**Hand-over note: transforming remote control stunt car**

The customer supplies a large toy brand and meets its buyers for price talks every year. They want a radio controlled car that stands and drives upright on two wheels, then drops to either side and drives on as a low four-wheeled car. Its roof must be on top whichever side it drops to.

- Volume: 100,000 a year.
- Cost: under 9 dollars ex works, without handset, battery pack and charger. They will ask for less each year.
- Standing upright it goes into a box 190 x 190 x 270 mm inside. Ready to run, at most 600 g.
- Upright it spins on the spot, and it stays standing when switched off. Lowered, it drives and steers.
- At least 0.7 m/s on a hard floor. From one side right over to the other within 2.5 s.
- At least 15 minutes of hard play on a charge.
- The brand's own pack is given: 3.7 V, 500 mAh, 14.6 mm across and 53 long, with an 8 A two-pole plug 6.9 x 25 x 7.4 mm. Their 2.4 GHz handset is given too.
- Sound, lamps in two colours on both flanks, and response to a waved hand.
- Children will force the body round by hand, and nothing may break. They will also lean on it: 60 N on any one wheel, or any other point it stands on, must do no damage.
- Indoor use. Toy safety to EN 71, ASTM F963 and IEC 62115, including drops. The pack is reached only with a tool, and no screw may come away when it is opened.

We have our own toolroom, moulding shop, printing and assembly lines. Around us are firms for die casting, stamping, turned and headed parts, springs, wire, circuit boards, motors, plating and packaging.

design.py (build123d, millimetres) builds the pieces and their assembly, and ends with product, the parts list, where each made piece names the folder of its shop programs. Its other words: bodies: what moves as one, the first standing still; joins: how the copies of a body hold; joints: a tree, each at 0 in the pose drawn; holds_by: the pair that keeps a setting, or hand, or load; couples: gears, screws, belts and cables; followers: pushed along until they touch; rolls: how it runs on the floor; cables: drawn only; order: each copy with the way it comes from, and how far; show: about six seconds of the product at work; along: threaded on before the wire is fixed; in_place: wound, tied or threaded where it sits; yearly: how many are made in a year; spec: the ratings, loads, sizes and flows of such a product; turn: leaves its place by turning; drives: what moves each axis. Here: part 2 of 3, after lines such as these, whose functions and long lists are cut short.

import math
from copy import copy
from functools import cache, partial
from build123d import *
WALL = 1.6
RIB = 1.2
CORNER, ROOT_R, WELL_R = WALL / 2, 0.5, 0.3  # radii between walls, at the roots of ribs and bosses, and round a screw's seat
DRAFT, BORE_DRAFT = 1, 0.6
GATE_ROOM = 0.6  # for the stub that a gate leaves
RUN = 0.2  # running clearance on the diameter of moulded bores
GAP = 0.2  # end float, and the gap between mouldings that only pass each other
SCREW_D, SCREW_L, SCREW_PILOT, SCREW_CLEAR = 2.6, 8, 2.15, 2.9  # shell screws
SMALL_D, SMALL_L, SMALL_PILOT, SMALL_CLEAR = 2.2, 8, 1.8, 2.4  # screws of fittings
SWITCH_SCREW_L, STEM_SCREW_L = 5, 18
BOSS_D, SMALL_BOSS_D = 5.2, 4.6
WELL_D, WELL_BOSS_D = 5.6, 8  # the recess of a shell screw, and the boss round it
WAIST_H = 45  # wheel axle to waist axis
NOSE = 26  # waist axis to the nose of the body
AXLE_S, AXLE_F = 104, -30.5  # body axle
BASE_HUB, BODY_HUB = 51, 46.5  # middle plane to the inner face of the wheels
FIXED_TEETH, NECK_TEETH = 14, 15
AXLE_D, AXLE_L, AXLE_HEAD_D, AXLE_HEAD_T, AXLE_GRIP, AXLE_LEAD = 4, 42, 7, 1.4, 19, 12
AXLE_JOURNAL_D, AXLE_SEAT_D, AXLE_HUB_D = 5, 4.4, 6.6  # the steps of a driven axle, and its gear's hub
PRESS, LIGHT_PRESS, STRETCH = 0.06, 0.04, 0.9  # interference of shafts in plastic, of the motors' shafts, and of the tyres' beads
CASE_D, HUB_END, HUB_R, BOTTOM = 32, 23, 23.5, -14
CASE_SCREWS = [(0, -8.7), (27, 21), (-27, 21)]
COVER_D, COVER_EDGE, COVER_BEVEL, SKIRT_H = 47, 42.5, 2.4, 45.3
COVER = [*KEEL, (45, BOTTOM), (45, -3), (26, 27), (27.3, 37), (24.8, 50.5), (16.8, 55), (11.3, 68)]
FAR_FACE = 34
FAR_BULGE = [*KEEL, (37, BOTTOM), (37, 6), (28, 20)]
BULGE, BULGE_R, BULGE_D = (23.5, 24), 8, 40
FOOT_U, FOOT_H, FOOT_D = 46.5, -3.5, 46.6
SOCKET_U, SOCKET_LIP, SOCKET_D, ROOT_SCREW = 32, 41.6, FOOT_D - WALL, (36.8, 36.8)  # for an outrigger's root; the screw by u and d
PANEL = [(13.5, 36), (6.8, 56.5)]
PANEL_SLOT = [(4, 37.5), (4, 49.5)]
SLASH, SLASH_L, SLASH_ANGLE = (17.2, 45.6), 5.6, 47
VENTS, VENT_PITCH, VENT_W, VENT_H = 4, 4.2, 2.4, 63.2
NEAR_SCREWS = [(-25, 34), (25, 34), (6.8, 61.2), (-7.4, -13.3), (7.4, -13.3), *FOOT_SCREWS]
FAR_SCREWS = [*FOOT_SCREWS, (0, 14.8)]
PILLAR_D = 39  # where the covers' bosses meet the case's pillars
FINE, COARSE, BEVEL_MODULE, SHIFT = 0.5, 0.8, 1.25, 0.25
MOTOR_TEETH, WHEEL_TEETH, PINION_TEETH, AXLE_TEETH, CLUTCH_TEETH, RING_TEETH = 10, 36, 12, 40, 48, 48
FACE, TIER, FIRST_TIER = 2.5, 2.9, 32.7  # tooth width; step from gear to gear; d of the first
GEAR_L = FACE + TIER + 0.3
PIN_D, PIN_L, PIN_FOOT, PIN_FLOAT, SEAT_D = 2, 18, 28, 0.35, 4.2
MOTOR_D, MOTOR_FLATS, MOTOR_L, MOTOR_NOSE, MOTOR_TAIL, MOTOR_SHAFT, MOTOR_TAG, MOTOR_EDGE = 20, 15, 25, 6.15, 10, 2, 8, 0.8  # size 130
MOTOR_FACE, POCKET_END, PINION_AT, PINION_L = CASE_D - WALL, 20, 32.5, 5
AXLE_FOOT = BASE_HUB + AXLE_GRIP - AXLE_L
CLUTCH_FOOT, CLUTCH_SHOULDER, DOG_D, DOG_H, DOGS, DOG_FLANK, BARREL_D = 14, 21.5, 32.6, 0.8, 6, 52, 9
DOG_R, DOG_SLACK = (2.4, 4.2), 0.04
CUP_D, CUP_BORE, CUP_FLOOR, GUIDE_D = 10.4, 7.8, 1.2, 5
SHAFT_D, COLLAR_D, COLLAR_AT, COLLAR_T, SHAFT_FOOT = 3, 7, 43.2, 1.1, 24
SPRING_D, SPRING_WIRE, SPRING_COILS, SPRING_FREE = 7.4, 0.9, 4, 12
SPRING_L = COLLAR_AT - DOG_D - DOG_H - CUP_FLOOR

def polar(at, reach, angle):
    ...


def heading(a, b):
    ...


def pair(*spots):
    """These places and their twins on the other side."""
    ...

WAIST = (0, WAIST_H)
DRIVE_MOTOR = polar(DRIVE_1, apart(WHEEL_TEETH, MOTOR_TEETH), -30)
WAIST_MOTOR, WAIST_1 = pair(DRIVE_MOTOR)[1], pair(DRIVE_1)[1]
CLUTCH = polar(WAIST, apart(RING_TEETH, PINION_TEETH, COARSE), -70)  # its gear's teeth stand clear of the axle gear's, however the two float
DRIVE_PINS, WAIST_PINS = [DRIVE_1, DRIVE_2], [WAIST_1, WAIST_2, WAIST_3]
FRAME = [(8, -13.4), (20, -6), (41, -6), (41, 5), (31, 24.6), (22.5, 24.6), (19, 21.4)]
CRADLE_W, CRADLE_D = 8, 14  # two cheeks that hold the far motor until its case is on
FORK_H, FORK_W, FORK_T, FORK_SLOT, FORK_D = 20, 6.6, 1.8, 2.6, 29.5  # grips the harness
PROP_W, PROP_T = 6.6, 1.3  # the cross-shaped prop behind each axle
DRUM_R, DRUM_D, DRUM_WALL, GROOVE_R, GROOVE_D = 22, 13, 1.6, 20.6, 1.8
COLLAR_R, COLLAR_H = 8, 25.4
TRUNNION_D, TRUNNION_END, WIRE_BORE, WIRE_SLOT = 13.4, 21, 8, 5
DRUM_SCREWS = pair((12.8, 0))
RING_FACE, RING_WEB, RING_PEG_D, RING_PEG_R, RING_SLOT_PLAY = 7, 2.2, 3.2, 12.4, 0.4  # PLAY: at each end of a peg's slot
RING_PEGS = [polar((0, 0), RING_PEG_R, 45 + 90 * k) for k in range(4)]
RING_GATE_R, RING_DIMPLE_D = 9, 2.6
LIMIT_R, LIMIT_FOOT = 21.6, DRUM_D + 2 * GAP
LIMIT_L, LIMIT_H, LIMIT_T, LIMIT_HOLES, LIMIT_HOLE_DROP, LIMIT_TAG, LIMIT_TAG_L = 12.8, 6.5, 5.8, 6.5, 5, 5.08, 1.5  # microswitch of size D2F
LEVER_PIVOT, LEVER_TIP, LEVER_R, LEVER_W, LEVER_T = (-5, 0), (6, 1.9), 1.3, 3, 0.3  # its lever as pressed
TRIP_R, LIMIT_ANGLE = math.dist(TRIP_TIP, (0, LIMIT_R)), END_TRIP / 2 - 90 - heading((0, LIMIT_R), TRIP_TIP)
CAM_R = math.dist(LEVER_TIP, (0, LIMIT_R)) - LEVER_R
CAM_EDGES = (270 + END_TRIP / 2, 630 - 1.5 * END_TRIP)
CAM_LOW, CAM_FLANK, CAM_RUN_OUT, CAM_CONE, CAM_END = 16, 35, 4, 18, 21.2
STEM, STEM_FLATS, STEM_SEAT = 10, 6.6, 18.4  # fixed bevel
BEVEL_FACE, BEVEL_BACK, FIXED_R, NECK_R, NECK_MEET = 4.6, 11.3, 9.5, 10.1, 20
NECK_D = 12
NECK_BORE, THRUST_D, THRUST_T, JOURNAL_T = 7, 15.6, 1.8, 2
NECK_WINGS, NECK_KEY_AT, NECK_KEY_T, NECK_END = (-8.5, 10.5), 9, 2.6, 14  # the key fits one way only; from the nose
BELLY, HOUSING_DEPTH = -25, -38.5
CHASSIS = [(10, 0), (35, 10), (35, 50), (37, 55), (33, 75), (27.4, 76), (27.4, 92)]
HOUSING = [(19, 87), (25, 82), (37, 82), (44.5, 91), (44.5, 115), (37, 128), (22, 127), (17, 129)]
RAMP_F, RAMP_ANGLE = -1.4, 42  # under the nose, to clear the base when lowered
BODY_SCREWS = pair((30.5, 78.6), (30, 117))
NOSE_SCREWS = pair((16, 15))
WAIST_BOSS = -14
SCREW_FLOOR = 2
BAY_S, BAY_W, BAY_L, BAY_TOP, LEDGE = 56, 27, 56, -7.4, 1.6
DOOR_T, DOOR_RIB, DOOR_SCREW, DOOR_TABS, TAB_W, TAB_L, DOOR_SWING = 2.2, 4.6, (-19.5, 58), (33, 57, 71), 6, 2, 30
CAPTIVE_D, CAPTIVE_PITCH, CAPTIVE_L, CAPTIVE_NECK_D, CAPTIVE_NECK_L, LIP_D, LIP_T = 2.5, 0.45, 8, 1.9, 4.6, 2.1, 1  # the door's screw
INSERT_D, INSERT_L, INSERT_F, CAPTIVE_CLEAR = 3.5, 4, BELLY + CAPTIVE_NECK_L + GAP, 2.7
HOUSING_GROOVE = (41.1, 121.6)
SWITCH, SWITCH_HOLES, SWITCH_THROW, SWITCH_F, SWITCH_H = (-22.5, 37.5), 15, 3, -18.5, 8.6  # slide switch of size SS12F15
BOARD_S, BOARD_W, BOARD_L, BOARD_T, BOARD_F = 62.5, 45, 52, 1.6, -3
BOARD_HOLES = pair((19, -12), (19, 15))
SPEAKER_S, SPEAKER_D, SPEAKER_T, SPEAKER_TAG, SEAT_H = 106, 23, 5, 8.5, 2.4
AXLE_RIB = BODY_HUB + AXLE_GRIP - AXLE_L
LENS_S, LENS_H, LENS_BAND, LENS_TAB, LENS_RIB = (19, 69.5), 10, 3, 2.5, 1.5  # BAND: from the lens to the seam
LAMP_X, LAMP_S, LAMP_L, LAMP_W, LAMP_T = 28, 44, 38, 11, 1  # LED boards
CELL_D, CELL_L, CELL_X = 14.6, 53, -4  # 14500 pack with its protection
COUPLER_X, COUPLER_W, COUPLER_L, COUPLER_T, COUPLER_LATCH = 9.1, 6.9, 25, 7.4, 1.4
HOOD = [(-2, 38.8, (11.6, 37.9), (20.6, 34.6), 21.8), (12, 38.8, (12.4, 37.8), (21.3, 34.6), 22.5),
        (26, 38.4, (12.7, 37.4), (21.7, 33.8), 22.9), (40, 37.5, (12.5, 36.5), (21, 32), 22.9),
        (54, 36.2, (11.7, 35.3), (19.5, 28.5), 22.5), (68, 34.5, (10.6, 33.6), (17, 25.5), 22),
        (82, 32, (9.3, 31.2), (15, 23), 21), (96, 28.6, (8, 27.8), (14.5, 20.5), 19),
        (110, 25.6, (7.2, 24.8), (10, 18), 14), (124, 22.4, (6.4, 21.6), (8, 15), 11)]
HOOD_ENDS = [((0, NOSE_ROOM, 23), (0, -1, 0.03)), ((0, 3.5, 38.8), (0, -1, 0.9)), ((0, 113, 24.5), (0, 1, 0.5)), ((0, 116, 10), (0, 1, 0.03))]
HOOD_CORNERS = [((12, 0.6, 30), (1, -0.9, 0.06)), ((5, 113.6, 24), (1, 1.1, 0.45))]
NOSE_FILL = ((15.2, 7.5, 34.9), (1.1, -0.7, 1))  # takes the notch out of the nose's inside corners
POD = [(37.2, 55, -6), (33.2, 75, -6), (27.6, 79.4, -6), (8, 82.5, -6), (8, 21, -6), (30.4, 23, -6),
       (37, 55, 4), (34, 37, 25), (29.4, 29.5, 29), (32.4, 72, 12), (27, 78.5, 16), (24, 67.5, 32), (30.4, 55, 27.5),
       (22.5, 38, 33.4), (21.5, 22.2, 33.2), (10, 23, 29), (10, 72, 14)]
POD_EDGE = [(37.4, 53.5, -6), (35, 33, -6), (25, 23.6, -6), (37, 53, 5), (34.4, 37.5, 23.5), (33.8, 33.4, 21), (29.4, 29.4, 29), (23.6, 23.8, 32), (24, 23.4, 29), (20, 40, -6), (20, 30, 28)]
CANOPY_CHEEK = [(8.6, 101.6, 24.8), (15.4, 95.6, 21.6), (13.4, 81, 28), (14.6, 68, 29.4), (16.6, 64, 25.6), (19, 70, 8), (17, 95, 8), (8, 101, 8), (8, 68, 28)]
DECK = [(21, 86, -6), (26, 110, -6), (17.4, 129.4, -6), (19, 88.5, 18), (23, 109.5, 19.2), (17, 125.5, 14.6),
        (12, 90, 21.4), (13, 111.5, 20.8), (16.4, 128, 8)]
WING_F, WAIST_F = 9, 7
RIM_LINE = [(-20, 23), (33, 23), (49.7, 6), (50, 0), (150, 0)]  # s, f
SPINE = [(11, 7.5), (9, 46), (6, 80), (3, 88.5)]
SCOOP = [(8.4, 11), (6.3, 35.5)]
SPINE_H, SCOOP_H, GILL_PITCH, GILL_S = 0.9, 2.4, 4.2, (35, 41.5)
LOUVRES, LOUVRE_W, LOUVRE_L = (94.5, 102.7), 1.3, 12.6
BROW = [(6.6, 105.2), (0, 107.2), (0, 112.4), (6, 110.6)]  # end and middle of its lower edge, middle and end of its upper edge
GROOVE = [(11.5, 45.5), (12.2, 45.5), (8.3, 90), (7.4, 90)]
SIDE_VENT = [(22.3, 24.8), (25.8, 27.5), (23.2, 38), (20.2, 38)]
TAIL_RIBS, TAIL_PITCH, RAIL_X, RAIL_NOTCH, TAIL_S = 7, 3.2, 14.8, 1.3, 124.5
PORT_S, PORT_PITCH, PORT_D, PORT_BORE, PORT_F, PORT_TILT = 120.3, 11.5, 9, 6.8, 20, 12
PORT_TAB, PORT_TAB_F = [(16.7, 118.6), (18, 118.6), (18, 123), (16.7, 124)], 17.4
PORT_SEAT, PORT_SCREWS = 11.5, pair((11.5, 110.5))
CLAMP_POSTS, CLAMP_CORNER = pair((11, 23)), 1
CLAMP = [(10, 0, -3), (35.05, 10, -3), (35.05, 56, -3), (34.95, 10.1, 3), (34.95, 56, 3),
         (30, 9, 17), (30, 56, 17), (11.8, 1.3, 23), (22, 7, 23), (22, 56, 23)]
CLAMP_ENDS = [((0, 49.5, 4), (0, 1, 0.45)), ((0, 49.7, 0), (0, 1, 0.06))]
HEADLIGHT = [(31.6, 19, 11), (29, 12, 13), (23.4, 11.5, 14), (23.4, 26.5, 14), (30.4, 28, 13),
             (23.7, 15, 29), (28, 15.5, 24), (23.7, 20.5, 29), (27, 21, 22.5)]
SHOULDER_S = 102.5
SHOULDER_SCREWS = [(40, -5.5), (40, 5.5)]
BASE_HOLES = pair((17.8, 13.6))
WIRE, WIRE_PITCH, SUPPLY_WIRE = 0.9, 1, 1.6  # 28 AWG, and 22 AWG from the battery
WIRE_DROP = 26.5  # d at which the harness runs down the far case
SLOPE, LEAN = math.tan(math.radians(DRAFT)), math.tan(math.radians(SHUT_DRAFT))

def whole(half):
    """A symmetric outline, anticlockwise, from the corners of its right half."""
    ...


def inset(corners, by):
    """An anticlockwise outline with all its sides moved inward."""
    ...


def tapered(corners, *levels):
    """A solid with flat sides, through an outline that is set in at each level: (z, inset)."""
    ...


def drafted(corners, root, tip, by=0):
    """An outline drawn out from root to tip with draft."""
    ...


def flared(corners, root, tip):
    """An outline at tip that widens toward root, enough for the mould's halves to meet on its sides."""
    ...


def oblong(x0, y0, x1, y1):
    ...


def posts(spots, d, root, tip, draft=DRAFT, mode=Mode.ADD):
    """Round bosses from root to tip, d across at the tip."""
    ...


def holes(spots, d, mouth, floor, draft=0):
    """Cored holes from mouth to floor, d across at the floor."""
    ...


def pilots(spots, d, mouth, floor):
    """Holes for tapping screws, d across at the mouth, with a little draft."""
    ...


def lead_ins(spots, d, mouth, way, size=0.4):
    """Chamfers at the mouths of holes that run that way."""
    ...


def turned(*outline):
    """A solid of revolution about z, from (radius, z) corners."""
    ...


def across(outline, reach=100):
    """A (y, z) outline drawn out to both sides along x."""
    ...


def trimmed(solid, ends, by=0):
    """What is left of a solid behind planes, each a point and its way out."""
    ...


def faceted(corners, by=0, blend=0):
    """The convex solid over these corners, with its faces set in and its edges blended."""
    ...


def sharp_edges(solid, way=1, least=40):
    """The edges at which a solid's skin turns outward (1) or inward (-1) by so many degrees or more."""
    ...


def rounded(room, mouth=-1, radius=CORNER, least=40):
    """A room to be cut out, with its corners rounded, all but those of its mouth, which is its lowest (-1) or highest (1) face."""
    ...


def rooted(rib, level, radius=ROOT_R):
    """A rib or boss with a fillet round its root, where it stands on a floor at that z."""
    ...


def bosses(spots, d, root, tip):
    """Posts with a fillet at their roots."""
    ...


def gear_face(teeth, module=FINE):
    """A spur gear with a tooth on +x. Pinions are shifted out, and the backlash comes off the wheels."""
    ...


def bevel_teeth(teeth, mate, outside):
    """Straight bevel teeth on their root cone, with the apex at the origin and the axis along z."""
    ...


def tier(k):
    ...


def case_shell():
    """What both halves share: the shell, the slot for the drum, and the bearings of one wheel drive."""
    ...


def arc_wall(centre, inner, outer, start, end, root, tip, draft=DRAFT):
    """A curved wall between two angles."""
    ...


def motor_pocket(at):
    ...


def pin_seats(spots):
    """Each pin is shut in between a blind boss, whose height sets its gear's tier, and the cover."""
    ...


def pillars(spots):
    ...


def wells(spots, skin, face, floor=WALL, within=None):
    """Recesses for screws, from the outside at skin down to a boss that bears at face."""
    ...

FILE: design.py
@cache
def make_near_case():
    """Carries the waist drive as well."""
    spigot = -WALL / 2 - 1
    with BuildPart() as case:
        add(case_shell())
        motor_pocket(WAIST_MOTOR)
        pin_seats(WAIST_PINS)
        pillars(NEAR_SCREWS)
        # Posts that pilot into the far half, cored from outside
        bosses(CASE_SCREWS, BOSS_D, MOTOR_FACE, spigot)
        holes(CASE_SCREWS, 2.6, CASE_D, SCREW_L + 1, DRAFT)
        pilots(CASE_SCREWS, SCREW_PILOT, spigot, SCREW_L - 1)
        # Journal of the clutch pinion; its two ends leave the clutch its end float, between the pinion's flange and the gear's cup
        bosses([CLUTCH], BARREL_D + 3, MOTOR_FACE, CLUTCH_SHOULDER + GAP)
        posts([CLUTCH], BARREL_D + 3, CASE_D, DOG_D + DOG_H - GAP)
        holes([CLUTCH], BARREL_D + RUN, CLUTCH_SHOULDER, DOG_D + DOG_H - GAP, BORE_DRAFT)
        lead_ins([CLUTCH], BARREL_D + 2 * RUN, CLUTCH_SHOULDER + GAP, 1, 0.3)
        # Socket of the fixed bevel's stem, and the boss of the screw that draws it home
        mouth = TRUNNION_END + GAP
        rib = drafted(oblong(-TRUNNION_D / 2 - 3, -WALL / 2, TRUNNION_D / 2 + 3, WALL / 2), MOTOR_FACE, mouth)
        boss = (rib + rib.rotate(Axis.Z, 90) + posts([(0, 0)], TRUNNION_D + 0.4, MOTOR_FACE, mouth, mode=Mode.PRIVATE)[0].rotate(Axis.Z, 45)).solid()
        add(Pos(*WAIST) * rooted(boss.fillet(CORNER, sharp_edges(boss, -1)), MOTOR_FACE))
        socket = extrude(stem_section(-PRESS / 2), amount=MOTOR_FACE - mouth, taper=BORE_DRAFT, mode=Mode.PRIVATE)
        add(Pos(*WAIST, mouth) * (socket + extrude(stem_section(0.5), amount=0.8, taper=40, mode=Mode.PRIVATE)), mode=Mode.SUBTRACT)
        posts([WAIST], BOSS_D + 0.4, CASE_D, STEM_SEAT + STEM_SCREW_L + 1)
        pilots([WAIST], SCREW_PILOT, MOTOR_FACE, STEM_SEAT + STEM_SCREW_L + 1)
    return case.part


def stem_section(grow=0):
    with BuildSketch() as section:
        Circle(STEM / 2 + grow)
        Rectangle(2 * STEM, STEM_FLATS + 2 * grow, mode=Mode.INTERSECT)
    return section.sketch.face()


@cache
def make_far_case():
    """Carries the drum's far trunnion, in a tube that is slit for the harness."""
    with BuildPart() as case:
        add(case_shell())
        pillars(FAR_SCREWS)
        wells(CASE_SCREWS, CASE_D, WALL / 2, WALL + 1)
        holes(CASE_SCREWS, BOSS_D + 0.2, WALL / 2, WALL / 2 + 1)
        bosses([WAIST], TRUNNION_D + 3.6, MOTOR_FACE, DRUM_D + GAP)
        add(rounded(*posts([WAIST], TRUNNION_D - 0.35, DRUM_D, MOTOR_FACE, mode=Mode.PRIVATE)), mode=Mode.SUBTRACT)
        lead_ins([WAIST], TRUNNION_D + 0.25, DRUM_D + GAP, 1)
        add(drafted(oblong(-WIRE_SLOT / 2, WAIST_H - 12, WIRE_SLOT / 2, WAIST_H), DRUM_D, MOTOR_FACE, -0.3), mode=Mode.SUBTRACT)
    return case.part


@cache
def make_motor_frame():
    """Sits on the case's three posts, and is drawn as the far case is. It holds the motors' tails, the base board and the harness,
    and props the axles while their wheels are pressed on."""
    motors, (u, h) = pair(DRIVE_MOTOR), DRIVE_MOTOR
    with BuildPart() as frame:
        with BuildSketch():
            Polygon(*whole(FRAME), align=None)
        extrude(amount=WALL / 2, both=True)
        for way, seats in ((1, motors[:1]), (-1, motors)):
            rim = way * (MOTOR_FACE - MOTOR_L - 0.1)
            posts(seats, MOTOR_TAIL + 2.6, 0, rim)
            reach = AXLE_FOOT - AXLE_HEAD_T - GAP
            blade = tapered(oblong(-PROP_W / 2, -PROP_T / 2, PROP_W / 2, PROP_T / 2), (0, -reach * math.tan(math.radians(BORE_DRAFT))), (way * reach, 0))
            add([blade.rotate(Axis.Z, turn) for turn in (45, -45)])
            holes(seats, MOTOR_TAIL + RUN, rim, way * WALL / 2, DRAFT)
            lead_ins(seats, MOTOR_TAIL + 2 * RUN, rim, -way, 0.3)
        add([drafted(oblong(u + side * (MOTOR_FLATS / 2 + 0.1), h - CRADLE_W / 2, u + side * (MOTOR_FLATS / 2 + 1.8), h + CRADLE_W / 2), 0, CRADLE_D, -0.05) for side in (1, -1)])
        posts(BASE_HOLES, SMALL_BOSS_D, 0, LIMIT_FOOT - BOARD_T)
        pilots(BASE_HOLES, SMALL_PILOT, LIMIT_FOOT - BOARD_T, WALL / 2)
        add(tapered(oblong(-FORK_W / 2, FORK_H - FORK_T / 2, FORK_W / 2, FORK_H + FORK_T / 2), (0, -0.3), (FORK_D, 0)))
        add(tapered(oblong(-FORK_SLOT / 2, FORK_H - 3, FORK_SLOT / 2, FORK_H + 3), (WIRE_DROP - 2.4, 0), (FORK_D - 1, -0.06), (FORK_D, -0.7)), mode=Mode.SUBTRACT)
        holes(CASE_SCREWS, BOSS_D + 0.3, -WALL, WALL)
        lead_ins(CASE_SCREWS, BOSS_D + 0.3, -WALL / 2, 1, 0.3)
    return frame.part


# ---------------------------------------------------------------- Side covers
FOOT_ENDS = [((side * FOOT_U, 0, (CASE_D + FOOT_D) / 2), (side, 0, LEAN)) for side in (1, -1)]  # the mould's halves meet on them


def foot(by=0):
    """The block that ends in the two sockets, with its upper edge bevelled."""
    block = drafted(oblong(-FOOT_U - 1, BOTTOM, FOOT_U + 1, FOOT_H), CASE_D - by, FOOT_D - by, by - 0.1)
    return trimmed(block, [((0, FOOT_H - WALL, FOOT_D), (0, 1, 1)), *FOOT_ENDS], by)


def socket_notches(side, low=BOTTOM - 2, high=BOTTOM + WALL + 1):
    """A socket's floor stops short of its mouth, and is slotted for the screw."""
    u, d = ROOT_SCREW
    return [flared(oblong(side * SOCKET_LIP, low, side * (FOOT_U + 2), high), CASE_D, SOCKET_D),
            flared(oblong(side * u - SCREW_CLEAR / 2, low, side * u + SCREW_CLEAR / 2, high), CASE_D, d + SCREW_CLEAR / 2)]


def beyond_cover():
    """What lies behind a cover's stepped rim."""
    return across([(-60, CASE_D), (SKIRT_H, CASE_D), (SKIRT_H + 0.6, HUB_END + 0.1), (120, HUB_END + 0.1), (120, -20), (-60, -20)])


@cache
def near_cover_body(by=0, finish=copy):
    edge = (COVER_EDGE - HUB_END) * SLOPE + by - 0.2
    with BuildPart() as body:
        add(finish(tapered(whole(COVER), (HUB_END - 1 - by, by - 0.25), (COVER_EDGE - by / 3, edge), (COVER_D - by, edge + COVER_BEVEL - by / 3))))
        add([finish(bulge) for bulge in posts(pair(BULGE), 2 * (BULGE_R - by), CASE_D - 1, BULGE_D - by, mode=Mode.PRIVATE)])
        add(foot(by))
    return body.part


def far_bulge(by=0):
    return tapered(whole(FAR_BULGE), (CASE_D - 1, by), (COVER_D - 2 - by / 2, by + 0.25), (COVER_D - by, by + 1.6))


@cache
def far_cover_body(by=0, finish=copy):
    with BuildPart() as body:
        add(finish(drafted(whole(COVER), HUB_END - 1 - by, FAR_FACE - by, by - 0.25)))
        add(finish(far_bulge(by)))
        add(foot(by))
    return body.part


def cover_features(face, pins, screws, within):
    """Raised panel, slashes and sockets for the outriggers; bearings of the axle and the gear pins."""
    add(tapered(whole(PANEL), (face - 0.2, -0.2), (face + 1, 1)))
    add(tapered(whole(PANEL_SLOT), (face + 0.1, 0.4), (face + 1.2, -0.3)), mode=Mode.SUBTRACT)
    for side in (1, -1):
        add(Pos(side * SLASH[0], SLASH[1], face) * Rot(0, 0, side * SLASH_ANGLE) * Solid.make_box(SLASH_L, 1.1, 1, Plane((-SLASH_L / 2, -0.55, -0.5))), mode=Mode.SUBTRACT)
        floor, flare = BOTTOM + WALL, (CASE_D - SOCKET_D) * SLOPE
        add(rooted(drafted(oblong(side * (SOCKET_U - 2), floor - 0.5, side * (FOOT_U - 0.3), FOOT_H + 0.3), SOCKET_D + 0.8, CASE_D), COVER_D - WALL) & within)
        socket = drafted(oblong(side * SOCKET_U, floor, side * (FOOT_U + 2), FOOT_H - WALL), CASE_D, SOCKET_D, flare)
        add([rounded(socket, radius=ROOT_R), *socket_notches(side)], mode=Mode.SUBTRACT)
    posts([(0, 0)], AXLE_D + 3.2, COVER_D, BASE_HUB - GAP)
    mouth = tier(3) + FACE + GAP + GATE_ROOM  # clear of the gate on the axle gear's hub; the axle's head takes the thrust
    bosses([(0, 0)], AXLE_D + 2.6, COVER_D - WALL, mouth)
    holes([(0, 0)], AXLE_D + RUN, tier(3), BASE_HUB, BORE_DRAFT)
    lead_ins([(0, 0)], AXLE_D + 2 * RUN, mouth, 1)
    for train in pins:
        for k, at in enumerate(train):
            bosses([at], SEAT_D, COVER_D - WALL, tier(k) + GEAR_L + GAP)
            holes([at], PIN_D + 0.05, tier(k) + GEAR_L, PIN_FOOT + PIN_L + 0.05, BORE_DRAFT)
            lead_ins([at], PIN_D + RUN, tier(k) + GEAR_L + GAP, 1, 0.25)
    wells(screws, COVER_D, PILLAR_D, within=within)


def vents(face):
    spots = [(k - (VENTS - 1) / 2) * VENT_PITCH for k in range(VENTS)]
    add([tapered(oblong(u - VENT_W / 2, VENT_H, u + VENT_W / 2, VENT_H + 6), (face - 2.6, 0.1), (face + 1, 0)) for u in spots], mode=Mode.SUBTRACT)


@cache
def make_near_cover():
    with BuildPart() as cover:
        add(near_cover_body())
        posts(NEAR_SCREWS[:2], WELL_BOSS_D, CASE_D, COVER_D - 1.4)
        add([near_cover_body(WALL, rounded), beyond_cover()], mode=Mode.SUBTRACT)
        holes(NEAR_SCREWS[:2], BOSS_D + 0.2, CASE_D, PILLAR_D, DRAFT)
        add(drafted(oblong(-8.6, VENT_H - RIB, 8.6, VENT_H + 4.4), COVER_D - WALL / 2, COVER_D - 3.8) & near_cover_body(WALL / 2))
        cover_features(COVER_D, [DRIVE_PINS, WAIST_PINS], NEAR_SCREWS, near_cover_body(WALL / 2))
        vents(COVER_D)
        posts([CLUTCH], COLLAR_D - 0.4, COVER_D - WALL, COLLAR_AT + COLLAR_T + GAP)
        holes([CLUTCH], SHAFT_D + RUN, COLLAR_AT, PIN_FOOT + PIN_L + 0.05)
        lead_ins([CLUTCH], SHAFT_D + RUN, COLLAR_AT + COLLAR_T + GAP, 1, 0.3)
    return cover.part


@cache
def make_far_cover():
    """Low, as it hides one wheel drive only."""
    with BuildPart() as cover:
        add([far_cover_body(), trimmed(rooted(far_bulge(), FAR_FACE, CORNER), [((0, FOOT_H - 1, 0), (0, -1, 0))])])
        add([far_cover_body(WALL, rounded), beyond_cover()], mode=Mode.SUBTRACT)
        cover_features(FAR_FACE, [DRIVE_PINS], FAR_SCREWS, far_cover_body(WALL / 2))
        vents(FAR_FACE + 2)
    return cover.part


# ---------------------------------------------------------------- Gears, all
def recess(teeth, hub, top, depth, module=FINE):
    """Thins a wheel to a web between its hub and its rim."""
    rim = module * (teeth / 2 - 1.5) - 1.4
    add(turned((hub, top), (hub + 0.1, top - depth), (rim - 0.1, top - depth), (rim, top)), mode=Mode.SUBTRACT)


@cache
def make_motor_pinion():
    with BuildPart() as pinion:
        extrude(gear_face(MOTOR_TEETH), amount=PINION_L)
        root, tip = (FINE * (MOTOR_TEETH / 2 + rise) for rise in (-0.6, 2))  # the teeth are pointed to find their mesh
        add(turned((0, 0), (tip, 0), (tip, PINION_L - tip + root), (root, PINION_L), (0, PINION_L)), mode=Mode.INTERSECT)
        holes([(0, 0)], MOTOR_SHAFT - LIGHT_PRESS, 0, PINION_L)
        lead_ins([(0, 0)], MOTOR_SHAFT, 0, 1, 0.2)
    return pinion.part


@cache
def make_compound_gear():
    with BuildPart() as gear:
        extrude(gear_face(WHEEL_TEETH), amount=FACE)
        recess(WHEEL_TEETH, 3.7, FACE, 1)
        extrude(gear_face(PINION_TEETH).moved(Pos(0, 0, FACE)), amount=GEAR_L - FACE)
        holes([(0, 0)], PIN_D + RUN, 0, GEAR_L)
        lead_ins([(0, 0)], PIN_D + RUN, 0, 1, 0.2)
    return gear.part


@cache
def make_axle_gear():
    start, end = FIRST_TIER + GAP - tier(2), TIER + FACE
    with BuildPart() as gear:
        extrude(gear_face(AXLE_TEETH), amount=FACE)
        recess(AXLE_TEETH, 3.7, FACE, 1)
        posts([(0, 0)], AXLE_HUB_D, 0, start)
        posts([(0, 0)], AXLE_HUB_D, FACE, end)
        holes([(0, 0)], AXLE_SEAT_D - PRESS, start, end)
        lead_ins([(0, 0)], AXLE_SEAT_D, start, 1, 0.3)
    return gear.part


def dogs(z, way, phase, slack):
    """The clutch's teeth, whose flanks ride over each other under overload."""
    def section(r):
        half = r * math.tan(math.pi / DOGS / 2) - slack
        lean = DOG_H / 2 / math.tan(math.radians(DOG_FLANK))
        return Wire.make_polygon([(r, -half - lean, z), (r, half + lean, z), (r, half - lean, z + way * (DOG_H - slack)), (r, lean - half, z + way * (DOG_H - slack))])
    one = Solid.make_loft([section(r) for r in DOG_R], ruled=True)
    add([one.rotate(Axis.Z, phase + 360 * k / DOGS) for k in range(DOGS)])


@cache
def make_clutch_pinion():
    shoulder, top = CLUTCH_SHOULDER - CLUTCH_FOOT, DOG_D - CLUTCH_FOOT
    with BuildPart() as pinion:
        extrude(gear_face(PINION_TEETH, COARSE), amount=shoulder - 1)
        posts([(0, 0)], BARREL_D + 2.8, shoulder - 1, shoulder)
        posts([(0, 0)], BARREL_D, shoulder, top, BORE_DRAFT)
        dogs(top, 1, 0, 0)
        holes([(0, 0)], SHAFT_D - PRESS, top, SHAFT_FOOT - CLUTCH_FOOT)
        lead_ins([(0, 0)], SHAFT_D, top, -1, 0.2)
        holes([(0, 0)], 3.4, 0, SHAFT_FOOT - CLUTCH_FOOT - WALL, DRAFT)
    return pinion.part


@cache
def make_clutch_gear():
    """Slides on a long hub inside its spring, which keeps it square as the dogs lift it."""
    floor, guide = DOG_D + DOG_H - tier(3), COLLAR_AT - DOG_H - GAP - tier(3)
    with BuildPart() as gear:
        extrude(gear_face(CLUTCH_TEETH), amount=FACE)
        recess(CLUTCH_TEETH, CUP_D / 2 + 0.3, FACE, 1)
        posts([(0, 0)], CUP_D - 0.2, 0, floor, BORE_DRAFT)
        holes([(0, 0)], CUP_BORE, FACE, floor + CUP_FLOOR, BORE_DRAFT)
        posts([(0, 0)], GUIDE_D, floor + CUP_FLOOR, guide, BORE_DRAFT)
        dogs(floor, -1, 180 / DOGS, DOG_SLACK)
        holes([(0, 0)], SHAFT_D + RUN, floor, guide)
    return gear.part


def shaft_profile():
    r, collar, end = SHAFT_D / 2, COLLAR_AT - SHAFT_FOOT, PIN_FOOT + PIN_L - 0.1 - SHAFT_FOOT
    return [(0, 0), (r - 0.3, 0), (r, 0.3), (r, collar), (COLLAR_D / 2, collar), (COLLAR_D / 2, collar + COLLAR_T),
            (r, collar + COLLAR_T), (r, end - 0.3), (r - 0.3, end), (0, end)]


@cache
def make_clutch_shaft():
    """Headed, with a collar for the spring; its knurled end is pressed home in the clutch pinion, which sets the spring's length."""
    with BuildPart() as shaft:
        add(turned(*shaft_profile()))
    return shaft.part


@cache
def make_clutch_spring():
    with BuildPart() as spring:
        with BuildSketch():
            Circle(SPRING_D / 2)
            Circle(SPRING_D / 2 - SPRING_WIRE, mode=Mode.SUBTRACT)
        extrude(amount=SPRING_L)
    return spring.part


# ---------------------------------------------------------------- Waist
JOURNAL_AT = BEVEL_BACK + 0.1  # the drum's inner journal, from the waist axis
THRUST_AT = JOURNAL_AT + JOURNAL_T + 0.1


def neck_round(d, start, end):
    return Solid.make_cylinder(d / 2, end - start, Plane((0, start, 0), x_dir=(1, 0, 0), z_dir=(0, 1, 0)))


@cache
def drum_body():
    with BuildPart() as body:
        add(turned((0, 0), (GROOVE_R, 0), (GROOVE_R, GROOVE_D - 0.2), (DRUM_R, GROOVE_D), (DRUM_R - 0.2, DRUM_D - 0.5), (DRUM_R - 0.7, DRUM_D), (0, DRUM_D)))
        flats = drafted(oblong(0.2 - COLLAR_R, 0, COLLAR_R - 0.2, COLLAR_H), 0, DRUM_D)
        add(neck_round(2 * COLLAR_R, DRUM_R - 4, COLLAR_H + 1) & flats)
    return body.part


@cache
def drum_shell():
    """Half of the drum, with its halves of the neck's two journals."""
    inner = DRUM_D - DRUM_WALL
    with BuildPart() as drum:
        add(drum_body())
        holes([(0, 0)], 2 * (GROOVE_R - 1.4), 0, inner, DRAFT)
        fillet(drum.edges(Select.LAST).group_by(Axis.Z)[-1], CORNER)
        add(rooted(drafted(oblong(-DRUM_R, JOURNAL_AT, DRUM_R, JOURNAL_AT + JOURNAL_T), inner, 0, -0.1), inner) & Solid.make_cylinder(GROOVE_R - 0.7, DRUM_D))
        add(neck_round(NECK_D + RUN, 0, COLLAR_H + 1), mode=Mode.SUBTRACT)
    return drum.part


@cache
def make_near_drum():
    """Turns on the fixed bevel's stem and carries the ring gear."""
    with BuildPart() as drum:
        add(drum_shell())
        posts([(0, 0)], TRUNNION_D, DRUM_D, TRUNNION_END)
        holes([(0, 0)], STEM + RUN, DRUM_D - DRUM_WALL, TRUNNION_END, BORE_DRAFT)
        lead_ins([(0, 0)], STEM + 2 * RUN, DRUM_D - DRUM_WALL, 1, 0.3)
        bosses(DRUM_SCREWS, BOSS_D, DRUM_D - DRUM_WALL, 0)
        pilots(DRUM_SCREWS, SCREW_PILOT, 0, DRUM_D - DRUM_WALL)
        posts(RING_PEGS, RING_PEG_D, DRUM_D, DRUM_D + 2.4)
        # Dimples that take the stub of the ring gear's gate, whichever way it goes on
        holes([polar((0, 0), RING_GATE_R, 90 * k) for k in range(len(RING_PEGS))], RING_DIMPLE_D, DRUM_D, DRUM_D - GATE_ROOM, 15)
    return drum.part


def cam():
    """One lobe, whose flanks bring a lever just to its switching point at CAM_EDGES. Its end is a cone that presses a free lever aside."""
    first, last = CAM_EDGES
    lever = LIMIT_FOOT + (LIMIT_T - LEVER_W) / 2
    r = lambda d: CAM_R - (d - lever) * SLOPE
    lobe = arc_wall((0, 0), CAM_LOW, CAM_R + 1, first - CAM_RUN_OUT, last + CAM_RUN_OUT, DRUM_D, CAM_END)
    lobe &= turned((0, DRUM_D), (r(DRUM_D), DRUM_D), (r(CAM_CONE), CAM_CONE), (CAM_LOW + 1.05, CAM_END), (0, CAM_END))
    flanks = [(polar((0, 0), TRIP_R, edge), polar((0, 0), 1, edge + way * CAM_FLANK)) for edge, way in ((first, -1), (last, 1))]
    return trimmed(lobe, [((*tip, lever), (*out, SLOPE)) for tip, out in flanks], LEVER_R)


@cache
def make_far_drum():
    """Its hollow trunnion lets the wires out, and its cam works the limit switches."""
    with BuildPart() as drum:
        add(drum_shell())
        bosses([(0, 0)], TRUNNION_D - 0.25, DRUM_D, TRUNNION_END)
        holes([(0, 0)], WIRE_BORE, TRUNNION_END, DRUM_D - DRUM_WALL, DRAFT)
        lead_ins([(0, 0)], WIRE_BORE + 0.3, TRUNNION_END, -1)
        add(rooted(cam(), DRUM_D))
        wells(DRUM_SCREWS, DRUM_D, 0)
    return drum.part


@cache
def make_ring_gear():
    """Pressed on the drum's hub, which alone centres it, and driven through four pegs in radial slots."""
    with BuildPart() as gear:
        extrude(gear_face(RING_TEETH, COARSE), amount=RING_FACE)
        posts([(0, 0)], TRUNNION_D + 3.6, RING_FACE, TRUNNION_END - DRUM_D)
        recess(RING_TEETH, TRUNNION_D / 2 + 2, RING_FACE, RING_FACE - RING_WEB, COARSE)
        holes([(0, 0)], TRUNNION_D - PRESS, 0, TRUNNION_END - DRUM_D, DRAFT)
        with BuildSketch():
            with PolarLocations(RING_PEG_R, len(RING_PEGS), heading((0, 0), RING_PEGS[0])):
                SlotCenterToCenter(2 * RING_SLOT_PLAY, RING_PEG_D + RUN)
        extrude(amount=RING_WEB, mode=Mode.SUBTRACT)
        chamfer(gear.edges(Select.LAST).group_by(Axis.Z)[0], 0.3)
        lead_ins([(0, 0)], TRUNNION_D + RUN, 0, 1)
    return gear.part


@cache
def make_fixed_bevel():
    """Pressed and screwed into the near case; the drum turns on its stem, and the neck's bevel rolls round it..
    With an even number of teeth, both ways in of its two flats give the same timing."""
    start, slope = TRUNNION_END + GAP, math.tan(math.radians(BORE_DRAFT))
    taper = lambda d, root: [(d / 2 - (z - start) * slope - lead, z) for z, lead in ((root, 0), (MOTOR_FACE - 0.5, 0), (MOTOR_FACE, 0.5))]
    with BuildPart() as bevel:
        add(bevel_teeth(FIXED_TEETH, NECK_TEETH, FIXED_R))
        add(turned((0, BEVEL_BACK), *taper(STEM, BEVEL_BACK), (0, MOTOR_FACE)))
        flat = across([*taper(STEM_FLATS, start), (STEM, MOTOR_FACE), (STEM, start)])
        add([flat, flat.mirror(Plane.XZ)], mode=Mode.SUBTRACT)
        holes([(0, 0)], WELL_D - 0.4, 0, STEM_SEAT, BORE_DRAFT)
        holes([(0, 0)], SCREW_CLEAR, MOTOR_FACE, STEM_SEAT, BORE_DRAFT)
        toe = bevel.part.bounding_box().min.Z
        holes([(0, side * (WELL_D / 2 + 0.8)) for side in (1, -1)], 0.8, toe, toe + 0.3)  # timing dots, toward the neck
    return bevel.part


@cache
def make_neck():
    """Bevel, thrust collar, two journals and the key that turns the body; hollow for the wires.
    It is timed by laying it into the upright drum with its key flat, and the dot on its collar facing out."""
    key, r = NOSE + NECK_KEY_AT, NECK_D / 2
    with BuildPart() as neck:
        add(bevel_teeth(NECK_TEETH, FIXED_TEETH, NECK_R).rotate(Axis.Z, -90))
        add(turned((0, BEVEL_BACK), (r, BEVEL_BACK), (r, THRUST_AT), (THRUST_D / 2, THRUST_AT + 0.1), (THRUST_D / 2, THRUST_AT + THRUST_T - 0.1),
                   (r, THRUST_AT + THRUST_T), (r, NOSE + NECK_END), (0, NOSE + NECK_END)))
        for way in (1, -1):
            add(Plane.XZ * drafted(oblong(NECK_WINGS[0], key, NECK_WINGS[1], key + NECK_KEY_T), 0, way * (r + 0.1)))
        add(Solid.make_cylinder(0.5, 1, Plane((0, THRUST_D / 2 - 0.4, THRUST_AT + THRUST_T / 2), z_dir=(0, 1, 0))), mode=Mode.SUBTRACT)
        holes([(0, 0)], NECK_BORE - 0.4, 0, NECK_MEET, DRAFT)
        holes([(0, 0)], NECK_BORE - 0.4, NOSE + NECK_END, NECK_MEET, DRAFT)
    return neck.part


# ---------------------------------------------------------------- Body: tray
def under_nose(by=0):
    way = Vector(0, -math.sin(math.radians(RAMP_ANGLE)), -math.cos(math.radians(RAMP_ANGLE)))
    return [(Vector(0, 0, RAMP_F) - way * by, way)]


def neck_boss(by=0):
    """The round chin under the neck."""
    with BuildPart() as chin:
        add(neck_round(NECK_D + 2 * (WALL + 1 - by), -1, NECK_END + 2))
        add(drafted(oblong(-20, by, 20, 30), 0, -12), mode=Mode.INTERSECT)
    return chin.part


@cache
def tray_body(by=0, finish=copy):
    with BuildPart() as body:
        add(finish(trimmed(tapered(whole(CHASSIS), (0, by), (BELLY + 2.5 + by / 2, by + 0.4), (BELLY + by, by + 2.9 - by / 2)), under_nose(by))))
        add(finish(tapered(whole(HOUSING), (0, by), (HOUSING_DEPTH + 4.5 + by / 2, by + 0.6), (HOUSING_DEPTH + by, by + 4.2 - by / 2))))
        add(neck_boss(by))
    return body.part


def neck_seat(floor):
    """Ribs that journal the neck on both sides of its key, and the pads that clamp the key's wings. The long wing has room for its gate."""
    way, s0, s1 = math.copysign(1, floor), NECK_KEY_AT - 1, NECK_KEY_AT + NECK_KEY_T + 1
    left, right = NECK_WINGS[0], NECK_WINGS[1] + GATE_ROOM
    ribs = [oblong(left - 2, s, right + 2, s + WALL) for s in (NECK_KEY_AT - WALL - 0.05, NECK_KEY_AT + NECK_KEY_T + 0.05)]
    ribs += [oblong(end + side * 0.1, s0, end + side * 1.7, s1) for end, side in ((left, -1), (right, 1))]
    solids = [drafted(rib, floor, 0, -abs(floor) * SLOPE / 2) for rib in ribs]
    return solids + [drafted(oblong(wing - side * 2.2, s0, end + side * 0.5, s1), floor, way * (NECK_D / 2 - 1), -0.1) for wing, end, side in zip(NECK_WINGS, (left, right), (-1, 1))]


def neck_room(way):
    key = drafted(oblong(NECK_WINGS[0], NECK_KEY_AT, NECK_WINGS[1] + GATE_ROOM, NECK_KEY_AT + NECK_KEY_T), 0, way * (NECK_D / 2 + 0.08), -0.05)
    return [neck_round(NECK_D + 0.04, -1, NECK_END + 0.2), key]


BAY = oblong(-BAY_W / 2, BAY_S - BAY_L / 2, BAY_W / 2, BAY_S + BAY_L / 2)
BOARD_POSTS = [(x, BOARD_S + s) for x, s in BOARD_HOLES]
SWITCH_SCREWS = [(SWITCH[0], SWITCH[1] + way * SWITCH_HOLES / 2) for way in (1, -1)]
BAY_WIRES = (COUPLER_X + 1.6, BAY_S - BAY_L / 2 + 4.6)
DOOR_EDGE, DOOR_SEAT = BAY_W / 2 + LEDGE, BELLY + DOOR_T


def door_outline(by=0):
    """The door's outline with its screw lug."""
    x, s, lug = DOOR_EDGE, BAY_L / 2 + LEDGE, 4
    return inset([(-x, BAY_S - s), (x, BAY_S - s), (x, BAY_S + s), (-x, BAY_S + s), (-x, DOOR_SCREW[1] + lug + 1),
                  (DOOR_SCREW[0] - lug, DOOR_SCREW[1] + lug), (DOOR_SCREW[0] - lug, DOOR_SCREW[1] - lug), (-x, DOOR_SCREW[1] - lug - 1)], by)


def lens_window(side, reach=40):
    """A notch in the tray's flank, whose ends lean; the lens's tabs lie behind them."""
    depth = LENS_BAND + LENS_H
    flare, (s0, s1) = depth * LEAN, (LENS_S[0] - 0.05, LENS_S[1] + 0.05)
    ends = across([(s0 - flare, 0), (s0, -depth), (s1, -depth), (s1 + flare, 0)])
    return ends & drafted(oblong(side * 30, 0, side * reach, AXLE_S), 0, -depth, -0.3)


def tab_windows():
    return [oblong(BAY_W / 2 - 0.5, s - TAB_W / 2 - 0.3, DOOR_EDGE + TAB_L + 2, s + TAB_W / 2 + 0.3) for s in DOOR_TABS]

@cache
def make_tray():
    """The underside of the body."""
    floor, deep = BELLY + WALL, HOUSING_DEPTH + WALL
    clip = lambda solids: [solid & tray_body(WALL / 2) for solid in solids]
    with BuildPart() as tray:
        add(tray_body())
        add(tray_body(WALL, partial(rounded, mouth=1, least=44)), mode=Mode.SUBTRACT)
        add(clip(neck_seat(-14)))
        add(neck_room(-1), mode=Mode.SUBTRACT)
        # Battery bay with the door's recess, the boss of its insert, and the tab windows
        bay, ledge = drafted(BAY, floor - 0.5, BAY_TOP + WALL, -WALL), DOOR_SEAT + 1.4
        add(clip([rooted(bay, ledge), drafted(door_outline(), floor - 0.5, ledge, -2.2)]))
        mouth = INSERT_F + INSERT_L + 0.4
        posts([DOOR_SCREW], 2 * INSERT_D, floor, mouth)
        add([rounded(drafted(BAY, DOOR_SEAT, BAY_TOP)), drafted(door_outline(-0.2), BELLY, DOOR_SEAT)], mode=Mode.SUBTRACT)
        add([drafted(window, DOOR_SEAT + 2.4, DOOR_SEAT, -0.05) for window in tab_windows()], mode=Mode.SUBTRACT)
        # The insert goes in from inside, and the door's screw draws it against a shoulder
        holes([DOOR_SCREW], INSERT_D - PRESS, mouth, INSERT_F)
        lead_ins([DOOR_SCREW], INSERT_D, mouth, -1)
        holes([DOOR_SCREW], CAPTIVE_CLEAR, DOOR_SEAT, INSERT_F, BORE_DRAFT)
        lead_ins([DOOR_SCREW], CAPTIVE_CLEAR, DOOR_SEAT, 1)
        add(drafted(oblong(CELL_X + CELL_D / 2 + 0.3, BAY_S - 15, CELL_X + CELL_D / 2 + 1.7, BAY_S + 15), BAY_TOP, BAY_TOP - 10))
        for way in (1, -1):  # stops for the coupler
            s = BAY_S + way * (COUPLER_L / 2 + GAP)
            add(drafted(oblong(COUPLER_X - 1.8, s, COUPLER_X + 1.8, s + way * RIB), BAY_TOP, BAY_TOP - 2))
        holes([BAY_WIRES], 2 * SUPPLY_WIRE + 0.8, BAY_TOP, BAY_TOP + WALL)
        # Board, switch and speaker
        posts(BOARD_POSTS, SMALL_BOSS_D, floor, BOARD_F)
        pilots(BOARD_POSTS, SMALL_PILOT, BOARD_F, BOARD_F - 17)
        posts(SWITCH_SCREWS, SMALL_BOSS_D - 0.2, floor, SWITCH_F)
        pilots(SWITCH_SCREWS, SMALL_PILOT, SWITCH_F, BELLY + 1.1)
        add(drafted(oblong(SWITCH[0] - 1.8, SWITCH[1] - 3.3, SWITCH[0] + 1.8, SWITCH[1] + 3.3), BELLY, floor), mode=Mode.SUBTRACT)
        posts([(0, SPEAKER_S)], SPEAKER_D + 2.6, deep, deep + SEAT_H)
        holes([(0, SPEAKER_S)], SPEAKER_D + 0.2, deep + SEAT_H, deep)
        holes([(0, SPEAKER_S), *(polar((0, SPEAKER_S), r, 360 * k / n) for r, n in ((4, 6), (8, 12)) for k in range(n))], 1.8, HOUSING_DEPTH, deep)
        for side in (1, -1):
            # Lens window with the posts behind the lens's tabs, and the slots of the LED board
            add(lens_window(side), mode=Mode.SUBTRACT)
            for s in (LENS_S[0] - LENS_TAB, LENS_S[1] + LENS_TAB - WALL):
                back = flank_x(s + WALL) - WALL - 1.65
                add(clip([tapered(oblong(side * (back - 2.2), s, side * 40, s + WALL), (BELLY, BELLY * SLOPE), (-0.5, 0))
                          - drafted(oblong(side * back, s - 2, side * 42, s + 3), 0, -LENS_BAND - LENS_H - 0.2, -0.1)]))
            for s, way in ((LAMP_S - LAMP_L / 2, -1), (LAMP_S + LAMP_L / 2, 1)):
                add(clip([drafted(oblong(side * (LAMP_X - 2.1), s - way * 1.5, side * (LAMP_X + LAMP_T + 2.1), s + way * 2.1), BELLY, -0.5, -0.15)]))
            add(drafted(oblong(side * LAMP_X, LAMP_S - LAMP_L / 2, side * (LAMP_X + LAMP_T), LAMP_S + LAMP_L / 2), 0, -LAMP_W - 1, -0.25), mode=Mode.SUBTRACT)
            # Two bearings for each axle, bored by side cores
            add(rooted(drafted(oblong(side * (AXLE_RIB + GAP), AXLE_S - 5, side * (AXLE_RIB + GAP + 2), AXLE_S + 5), deep, AXLE_F + 4.5), deep))
            axis = Plane((0, AXLE_S, AXLE_F), z_dir=(side, 0, 0))
            add(Solid.make_cone(AXLE_D / 2 + 1.7, AXLE_D / 2 + 1.5, 3, axis.offset(BODY_HUB - GAP - 3)))
            add(axis * axle_core(), mode=Mode.SUBTRACT)
        holes(pair(HOUSING_GROOVE), 1.4, HOUSING_DEPTH, 0, DRAFT)
        posts(BODY_SCREWS[:2], WELL_BOSS_D - 0.4, 0, WAIST_BOSS)
        for spots, skin in ((BODY_SCREWS, HOUSING_DEPTH), (NOSE_SCREWS, BELLY)):
            add(clip([Solid.make_cone(WELL_BOSS_D / 2, WELL_BOSS_D / 2 - skin * SLOPE, -skin, Plane(at, z_dir=(0, 0, -1))) for at in spots]))
            holes(spots, WELL_D - 0.4, skin - 1, -SCREW_FLOOR, DRAFT)
            holes(spots, SCREW_CLEAR, -SCREW_FLOOR, 0)
    return tray.part


def axle_core():
    r = (AXLE_D + RUN) / 2
    return turned((0, AXLE_RIB - 0.5), (r, AXLE_RIB - 0.5), (r, AXLE_RIB + 3), (r + 0.04, BODY_HUB - 5), (r + 0.04, BODY_HUB + 1), (0, BODY_HUB + 1))


@cache
def make_door():
    """Swings shut on three tabs, and is ribbed against prying. Its screw is run once through an undersize lip, and stays there."""
    x, s, top = BAY_W / 2 - 1, BAY_L / 2 - 0.3, DOOR_T + DOOR_RIB
    with BuildPart() as door:
        add(drafted(door_outline(), DOOR_T, 0))
        for at in DOOR_TABS:
            tab = tapered(oblong(DOOR_EDGE - 3, at - TAB_W / 2, DOOR_EDGE + TAB_L - 0.2, at + TAB_W / 2), (DOOR_T, 0), (DOOR_T + 1.6, 0.05))
            add(trimmed(tab, [((DOOR_EDGE + TAB_L - 0.2, 0, DOOR_T + 1), (1, 0, 1))]))
        add(drafted(oblong(-x, BAY_S - s, 1.6 - x, BAY_S + s), DOOR_T, top))
        add([drafted(oblong(-x, BAY_S + way * s, x, BAY_S + way * (s - 1.1)), DOOR_T, top - 1.6) for way in (1, -1)])
        keeper = BAY_TOP - COUPLER_T - COUPLER_LATCH - GAP - BELLY  # keeps the coupler in its stops
        add(drafted(oblong(COUPLER_X - 1.6, BAY_S - 4, COUPLER_X - 0.2, BAY_S + 8), DOOR_T, keeper))
        holes([DOOR_SCREW], LIP_D, 0, LIP_T)
        holes([DOOR_SCREW], SCREW_CLEAR, DOOR_T, LIP_T)
        for k in (-1, 0, 1):  # grip
            add(drafted(oblong(-7 + 2.6 * k, BAY_S - 6, -5.8 + 2.6 * k, BAY_S + 6), 0, 0.4), mode=Mode.SUBTRACT)
    return door.part


def flank_x(s):
    """The tray's half width at the seam."""
    (x0, s0), (x1, s1) = next((a, b) for a, b in zip(CHASSIS, CHASSIS[1:]) if a[1] <= s <= b[1])
    return x0 + (x1 - x0) * (s - s0) / (s1 - s0)


@cache
def make_lens():
    """Follows the kink in the flank, with ribs across it and a tab behind the wall at each end."""
    s0, s1 = LENS_S
    ribs = round((s1 - s0) / LENS_RIB)
    places = [s0 + (s1 - s0) * k / ribs for k in range(ribs + 1)]
    behind = lambda s, by: (flank_x(s) - WALL - 0.35 - by, s)
    kinks = [s for _, s in CHASSIS if s0 < s < s1]
    with BuildPart() as lens:
        with BuildSketch():
            with BuildLine():
                for a, b in zip(places, places[1:]):
                    ThreePointArc((flank_x(a) - 0.3, a), (flank_x((a + b) / 2) + 0.1, (a + b) / 2), (flank_x(b) - 0.3, b))
                Polyline((flank_x(s1) - 0.3, s1), behind(s1, 0), behind(s1 + LENS_TAB, 0), behind(s1 + LENS_TAB, 1.1), *(behind(s, 0.9) for s in kinks[::-1]),
                         behind(s0 - LENS_TAB, 1.1), behind(s0 - LENS_TAB, 0), behind(s0, 0), (flank_x(s0) - 0.3, s0))
            make_face()
        extrude(amount=LENS_H / 2 - 0.05, both=True)
    return lens.part


# ---------------------------------------------------------------- Body: bonnet
def hood_section(row, by):
    s, crown, edge, chine, seam = row
    corners = inset([(seam + 0.15, -4), chine, edge, (0, crown), (-edge[0], edge[1]), (-chine[0], chine[1]), (-seam - 0.15, -4)], by)
    with BuildSketch() as section:
        with BuildLine():
            ThreePointArc(corners[2], (0, crown - by), corners[4])
            Polyline(*corners[4:], *corners[:3])
        make_face()
        fillet(section.vertices().filter_by_position(Axis.Y, 5, 50), CORNER if by else 2)
    return Plane((0, s, 0), x_dir=(1, 0, 0), z_dir=(0, -1, 0)) * section.sketch.face().outer_wire()


@cache
def hood(by=0):
    """Nose, bonnet and canopy as one loft."""
    corners = [corner for point, way in HOOD_CORNERS for corner in zip(pair(point), pair(way))]
    return trimmed(Solid.make_loft([hood_section(row, by) for row in HOOD]), HOOD_ENDS + corners, by)


@cache
def crown_layer(low, high):
    """A layer that follows the hood's crown, from low to high above it."""
    def section(s, crown, edge, *_):
        drop = (crown - edge[1]) * (14 / edge[0]) ** 2
        arcs = [[(-14, s, crown + rise - drop), (0, s, crown + rise), (14, s, crown + rise - drop)] for rise in (low, high)]
        return Wire([*(Edge.make_three_point_arc(*arc) for arc in arcs), *(Edge.make_line(a, b) for a, b in zip(arcs[0][::2], arcs[1][::2]))])
    return Solid.make_loft([section(*row) for row in HOOD])


def on_hood(outline, low, high):
    return crown_layer(low, high) & outline


def rounded_outline(half, radius, lean, by=0):
    """A symmetric outline with round corners, drawn out through the hood with leaning sides."""
    with BuildPart() as prism:
        with BuildSketch(Plane.XY.offset(20)) as outline:
            Polygon(*inset(whole(half), by - 18 * math.tan(math.radians(lean))), align=None)
            fillet(outline.vertices(), radius)
        extrude(amount=24, taper=lean)
    return prism.part


def brow():
    """The arched outline of the canopy's brow, drawn out through the hood."""
    with BuildPart() as prism:
        with BuildSketch(Plane.XY.offset(20)):
            with BuildLine():
                lower, upper = (ThreePointArc((-end[0], end[1]), middle, end) for end, middle in (BROW[:2], BROW[:1:-1]))
                Line(lower @ 0, upper @ 0)
                Line(lower @ 1, upper @ 1)
            make_face()
        extrude(amount=10, taper=DRAFT)
    return prism.part


def lens_band(part):
    """Draws the rim of a lid down over each lens."""
    strips = [Plane.XY * Face(Wire.make_polygon(oblong(side * (LAMP_X + 3.6), LENS_S[0], side * 40, LENS_S[1]))) for side in (1, -1)]
    rims = [rim & strip for rim in part.faces().filter_by(Plane.XY).filter_by_position(Axis.Z, -0.01, 0.01) for strip in strips]
    add([Solid.extrude(face, (0, 0, -LENS_BAND)) for rim in rims if rim for face in rim.faces()])


def beyond_bonnet(by=0):
    """What lies behind the bonnet's rim."""
    return across([*((s, f + by) for s, f in RIM_LINE), (RIM_LINE[-1][0], -60), (RIM_LINE[0][0], -60)])


@cache
def bonnet_parts(by=0):
    blend = CORNER if by else 2.2
    pod = faceted(POD, by, blend)
    wings = tapered(whole(HOUSING), (-3, by - 0.06), (WING_F - 1.5 - by / 2, by + 0.13), (WING_F - by, by + 1.6 - by / 2))
    waist = drafted(oblong(-CHASSIS[-1][0], 66, CHASSIS[-1][0], CHASSIS[-1][1]), -3, WAIST_F - by, by - 0.05)
    nose = trimmed(hood(by), zip(*map(pair, NOSE_FILL))) if by else hood()
    return [nose, pod, pod.mirror(Plane.YZ), faceted(pair(*DECK), by, blend), *(rounded(low, least=48) if by else low for low in (wings, waist))]


PORTS = [(k * PORT_PITCH, PORT_S) for k in (-1, 0, 1)]
WING_SCREWS = [(side * x, SHOULDER_S + t) for side in (1, -1) for x, t in SHOULDER_SCREWS]


def hood_crown(s):
    """The height of the hood's crown."""
    a, b = next((a, b) for a, b in zip(HOOD, HOOD[1:]) if a[0] <= s <= b[0])
    return a[1] + (b[1] - a[1]) * (s - a[0]) / (b[0] - a[0])


@cache
def make_bonnet():
    screwed = [(BODY_SCREWS, BOSS_D, 0, SCREW_PILOT, 7), (CLAMP_POSTS, SMALL_BOSS_D, RIM_LINE[0][1], SMALL_PILOT, 11), (PORT_SCREWS, SMALL_BOSS_D, PORT_SEAT, SMALL_PILOT, 6.1)]
    sides = lambda solid: [solid, solid.mirror(Plane.YZ)]
    with BuildPart() as nose:
        # Spine, air scoop, gills, grooves and brow on the hood
        add(hood())
        add(on_hood(rounded_outline(SPINE, 4.4, 4), -1, SPINE_H))
        add(trimmed(on_hood(rounded_outline(SCOOP, 4.2, 4), -0.8, SCOOP_H), [((0, SCOOP[-1][1], hood_crown(SCOOP[-1][1]) + SPINE_H + 0.2), (0, 0.45, 1))]))
        add([on_hood(drafted(oblong(k * GILL_PITCH - 0.7, GILL_S[0] - 2, k * GILL_PITCH + 0.7, GILL_S[1]), 36, 42), -0.6, SPINE_H + 0.4) for k in (-1, 0, 1)])
        add(on_hood(brow(), -1, 0.7))
        add(sides(on_hood(drafted(GROOVE, 38, 26), -0.45, 1.5)), mode=Mode.SUBTRACT)
    with BuildPart() as room:
        add([*bonnet_parts(WALL), on_hood(rounded_outline(SCOOP, 3, 4, WALL + 0.6), -3, 0)])
        for spots, d, tip, _, _ in screwed:
            posts(spots, d, 44, tip, mode=Mode.SUBTRACT)
        add([rooted(post, WING_F - WALL) for post in posts(BODY_SCREWS[2:], BOSS_D, WING_F - WALL, 0, mode=Mode.PRIVATE)], mode=Mode.SUBTRACT)
    with BuildPart() as bonnet:
        add([nose.part, *bonnet_parts()[1:]])
        # Cheeks of the canopy; edges and vents of the pods; tabs, ribs and notched rails on the tail
        add([*sides(faceted(CANOPY_CHEEK)), *sides(faceted(POD_EDGE)), *sides(drafted(PORT_TAB, 12, PORT_TAB_F))])
        add(sides(tapered(SIDE_VENT, (28, -0.3), (33.8, 0), (34.4, 0.5))))
        add([trimmed(drafted(oblong(x - 0.9, TAIL_S, x + 0.9, TAIL_S + 4.8), 0, 14.3), [((0, TAIL_S + 4.6, 10), (0, 1, 0.8))])
             for x in ((k - (TAIL_RIBS - 1) / 2) * TAIL_PITCH for k in range(TAIL_RIBS))])
        add(sides(trimmed(drafted(oblong(RAIL_X - 1.6, TAIL_S - 2, RAIL_X + 1.6, TAIL_S + 7), 0, 15), [((0, TAIL_S + 6.8, 9.5), (0, 1, 1.1))])))
        holes(pair((RAIL_X, TAIL_S + 6.3)), RAIL_NOTCH, 14, 7, DRAFT)
        (x, s), r = BODY_SCREWS[0], WELL_BOSS_D / 2 - 0.7
        posts(BODY_SCREWS[:2], 2 * r, -1, WAIST_F + 1.2)
        add(sides(drafted(oblong(x - r - 1, s, x + r, s + 5), -1, WAIST_F + 1)))
        add([room.part, beyond_bonnet()], mode=Mode.SUBTRACT)
        add([drafted(oblong(-LOUVRE_L / 2, s - LOUVRE_W / 2, LOUVRE_L / 2, s + LOUVRE_W / 2), hood_crown(s) + 1.5, hood_crown(s) - 3.5) for s in LOUVRES], mode=Mode.SUBTRACT)
        for spots, _, tip, pilot, depth in screwed:
            pilots(spots, pilot, tip, tip + depth)
        holes(PORTS, PORT_D + 0.3, PORT_F, PORT_SEAT - WALL)
        holes(WING_SCREWS, SMALL_CLEAR, WING_F + 1, WING_F - WALL - 1)
        lens_band(bonnet.part)
    return bonnet.part


@cache
def clamp_body(by=0):
    return faceted(pair(*CLAMP), by)


@cache
def make_nose_clamp():
    """The chassis's lid under the bonnet's overhang: it clamps the neck."""
    top = CLAMP[-1][2]
    light = faceted(HEADLIGHT, blend=0.6)
    with BuildPart() as clamp:
        add([clamp_body(), light, light.mirror(Plane.YZ)])
        add(faceted(pair(*CLAMP), WALL, CLAMP_CORNER), mode=Mode.SUBTRACT)
        add([solid & clamp_body(WALL / 2) for solid in neck_seat(top - WALL)])
        add(neck_room(1), mode=Mode.SUBTRACT)
        bosses(NOSE_SCREWS, BOSS_D, top - WALL, 0)
        pilots(NOSE_SCREWS, SCREW_PILOT, 0, 14)
        holes(CLAMP_POSTS, SMALL_CLEAR, top, top - WALL)
        for side in (1, -1):  # keeps the LED board down
            add(drafted(oblong(side * (LAMP_X - 1), LAMP_S - 9.6, side * (CHASSIS[1][0] - 1), LAMP_S - 8), top, 0, -0.2) & clamp_body(WALL / 2))
        for point, way in CLAMP_ENDS:
            split(bisect_by=Plane(point, z_dir=way), keep=Keep.BOTTOM)
        split(bisect_by=Plane.XY)
        lens_band(clamp.part)
    return clamp.part
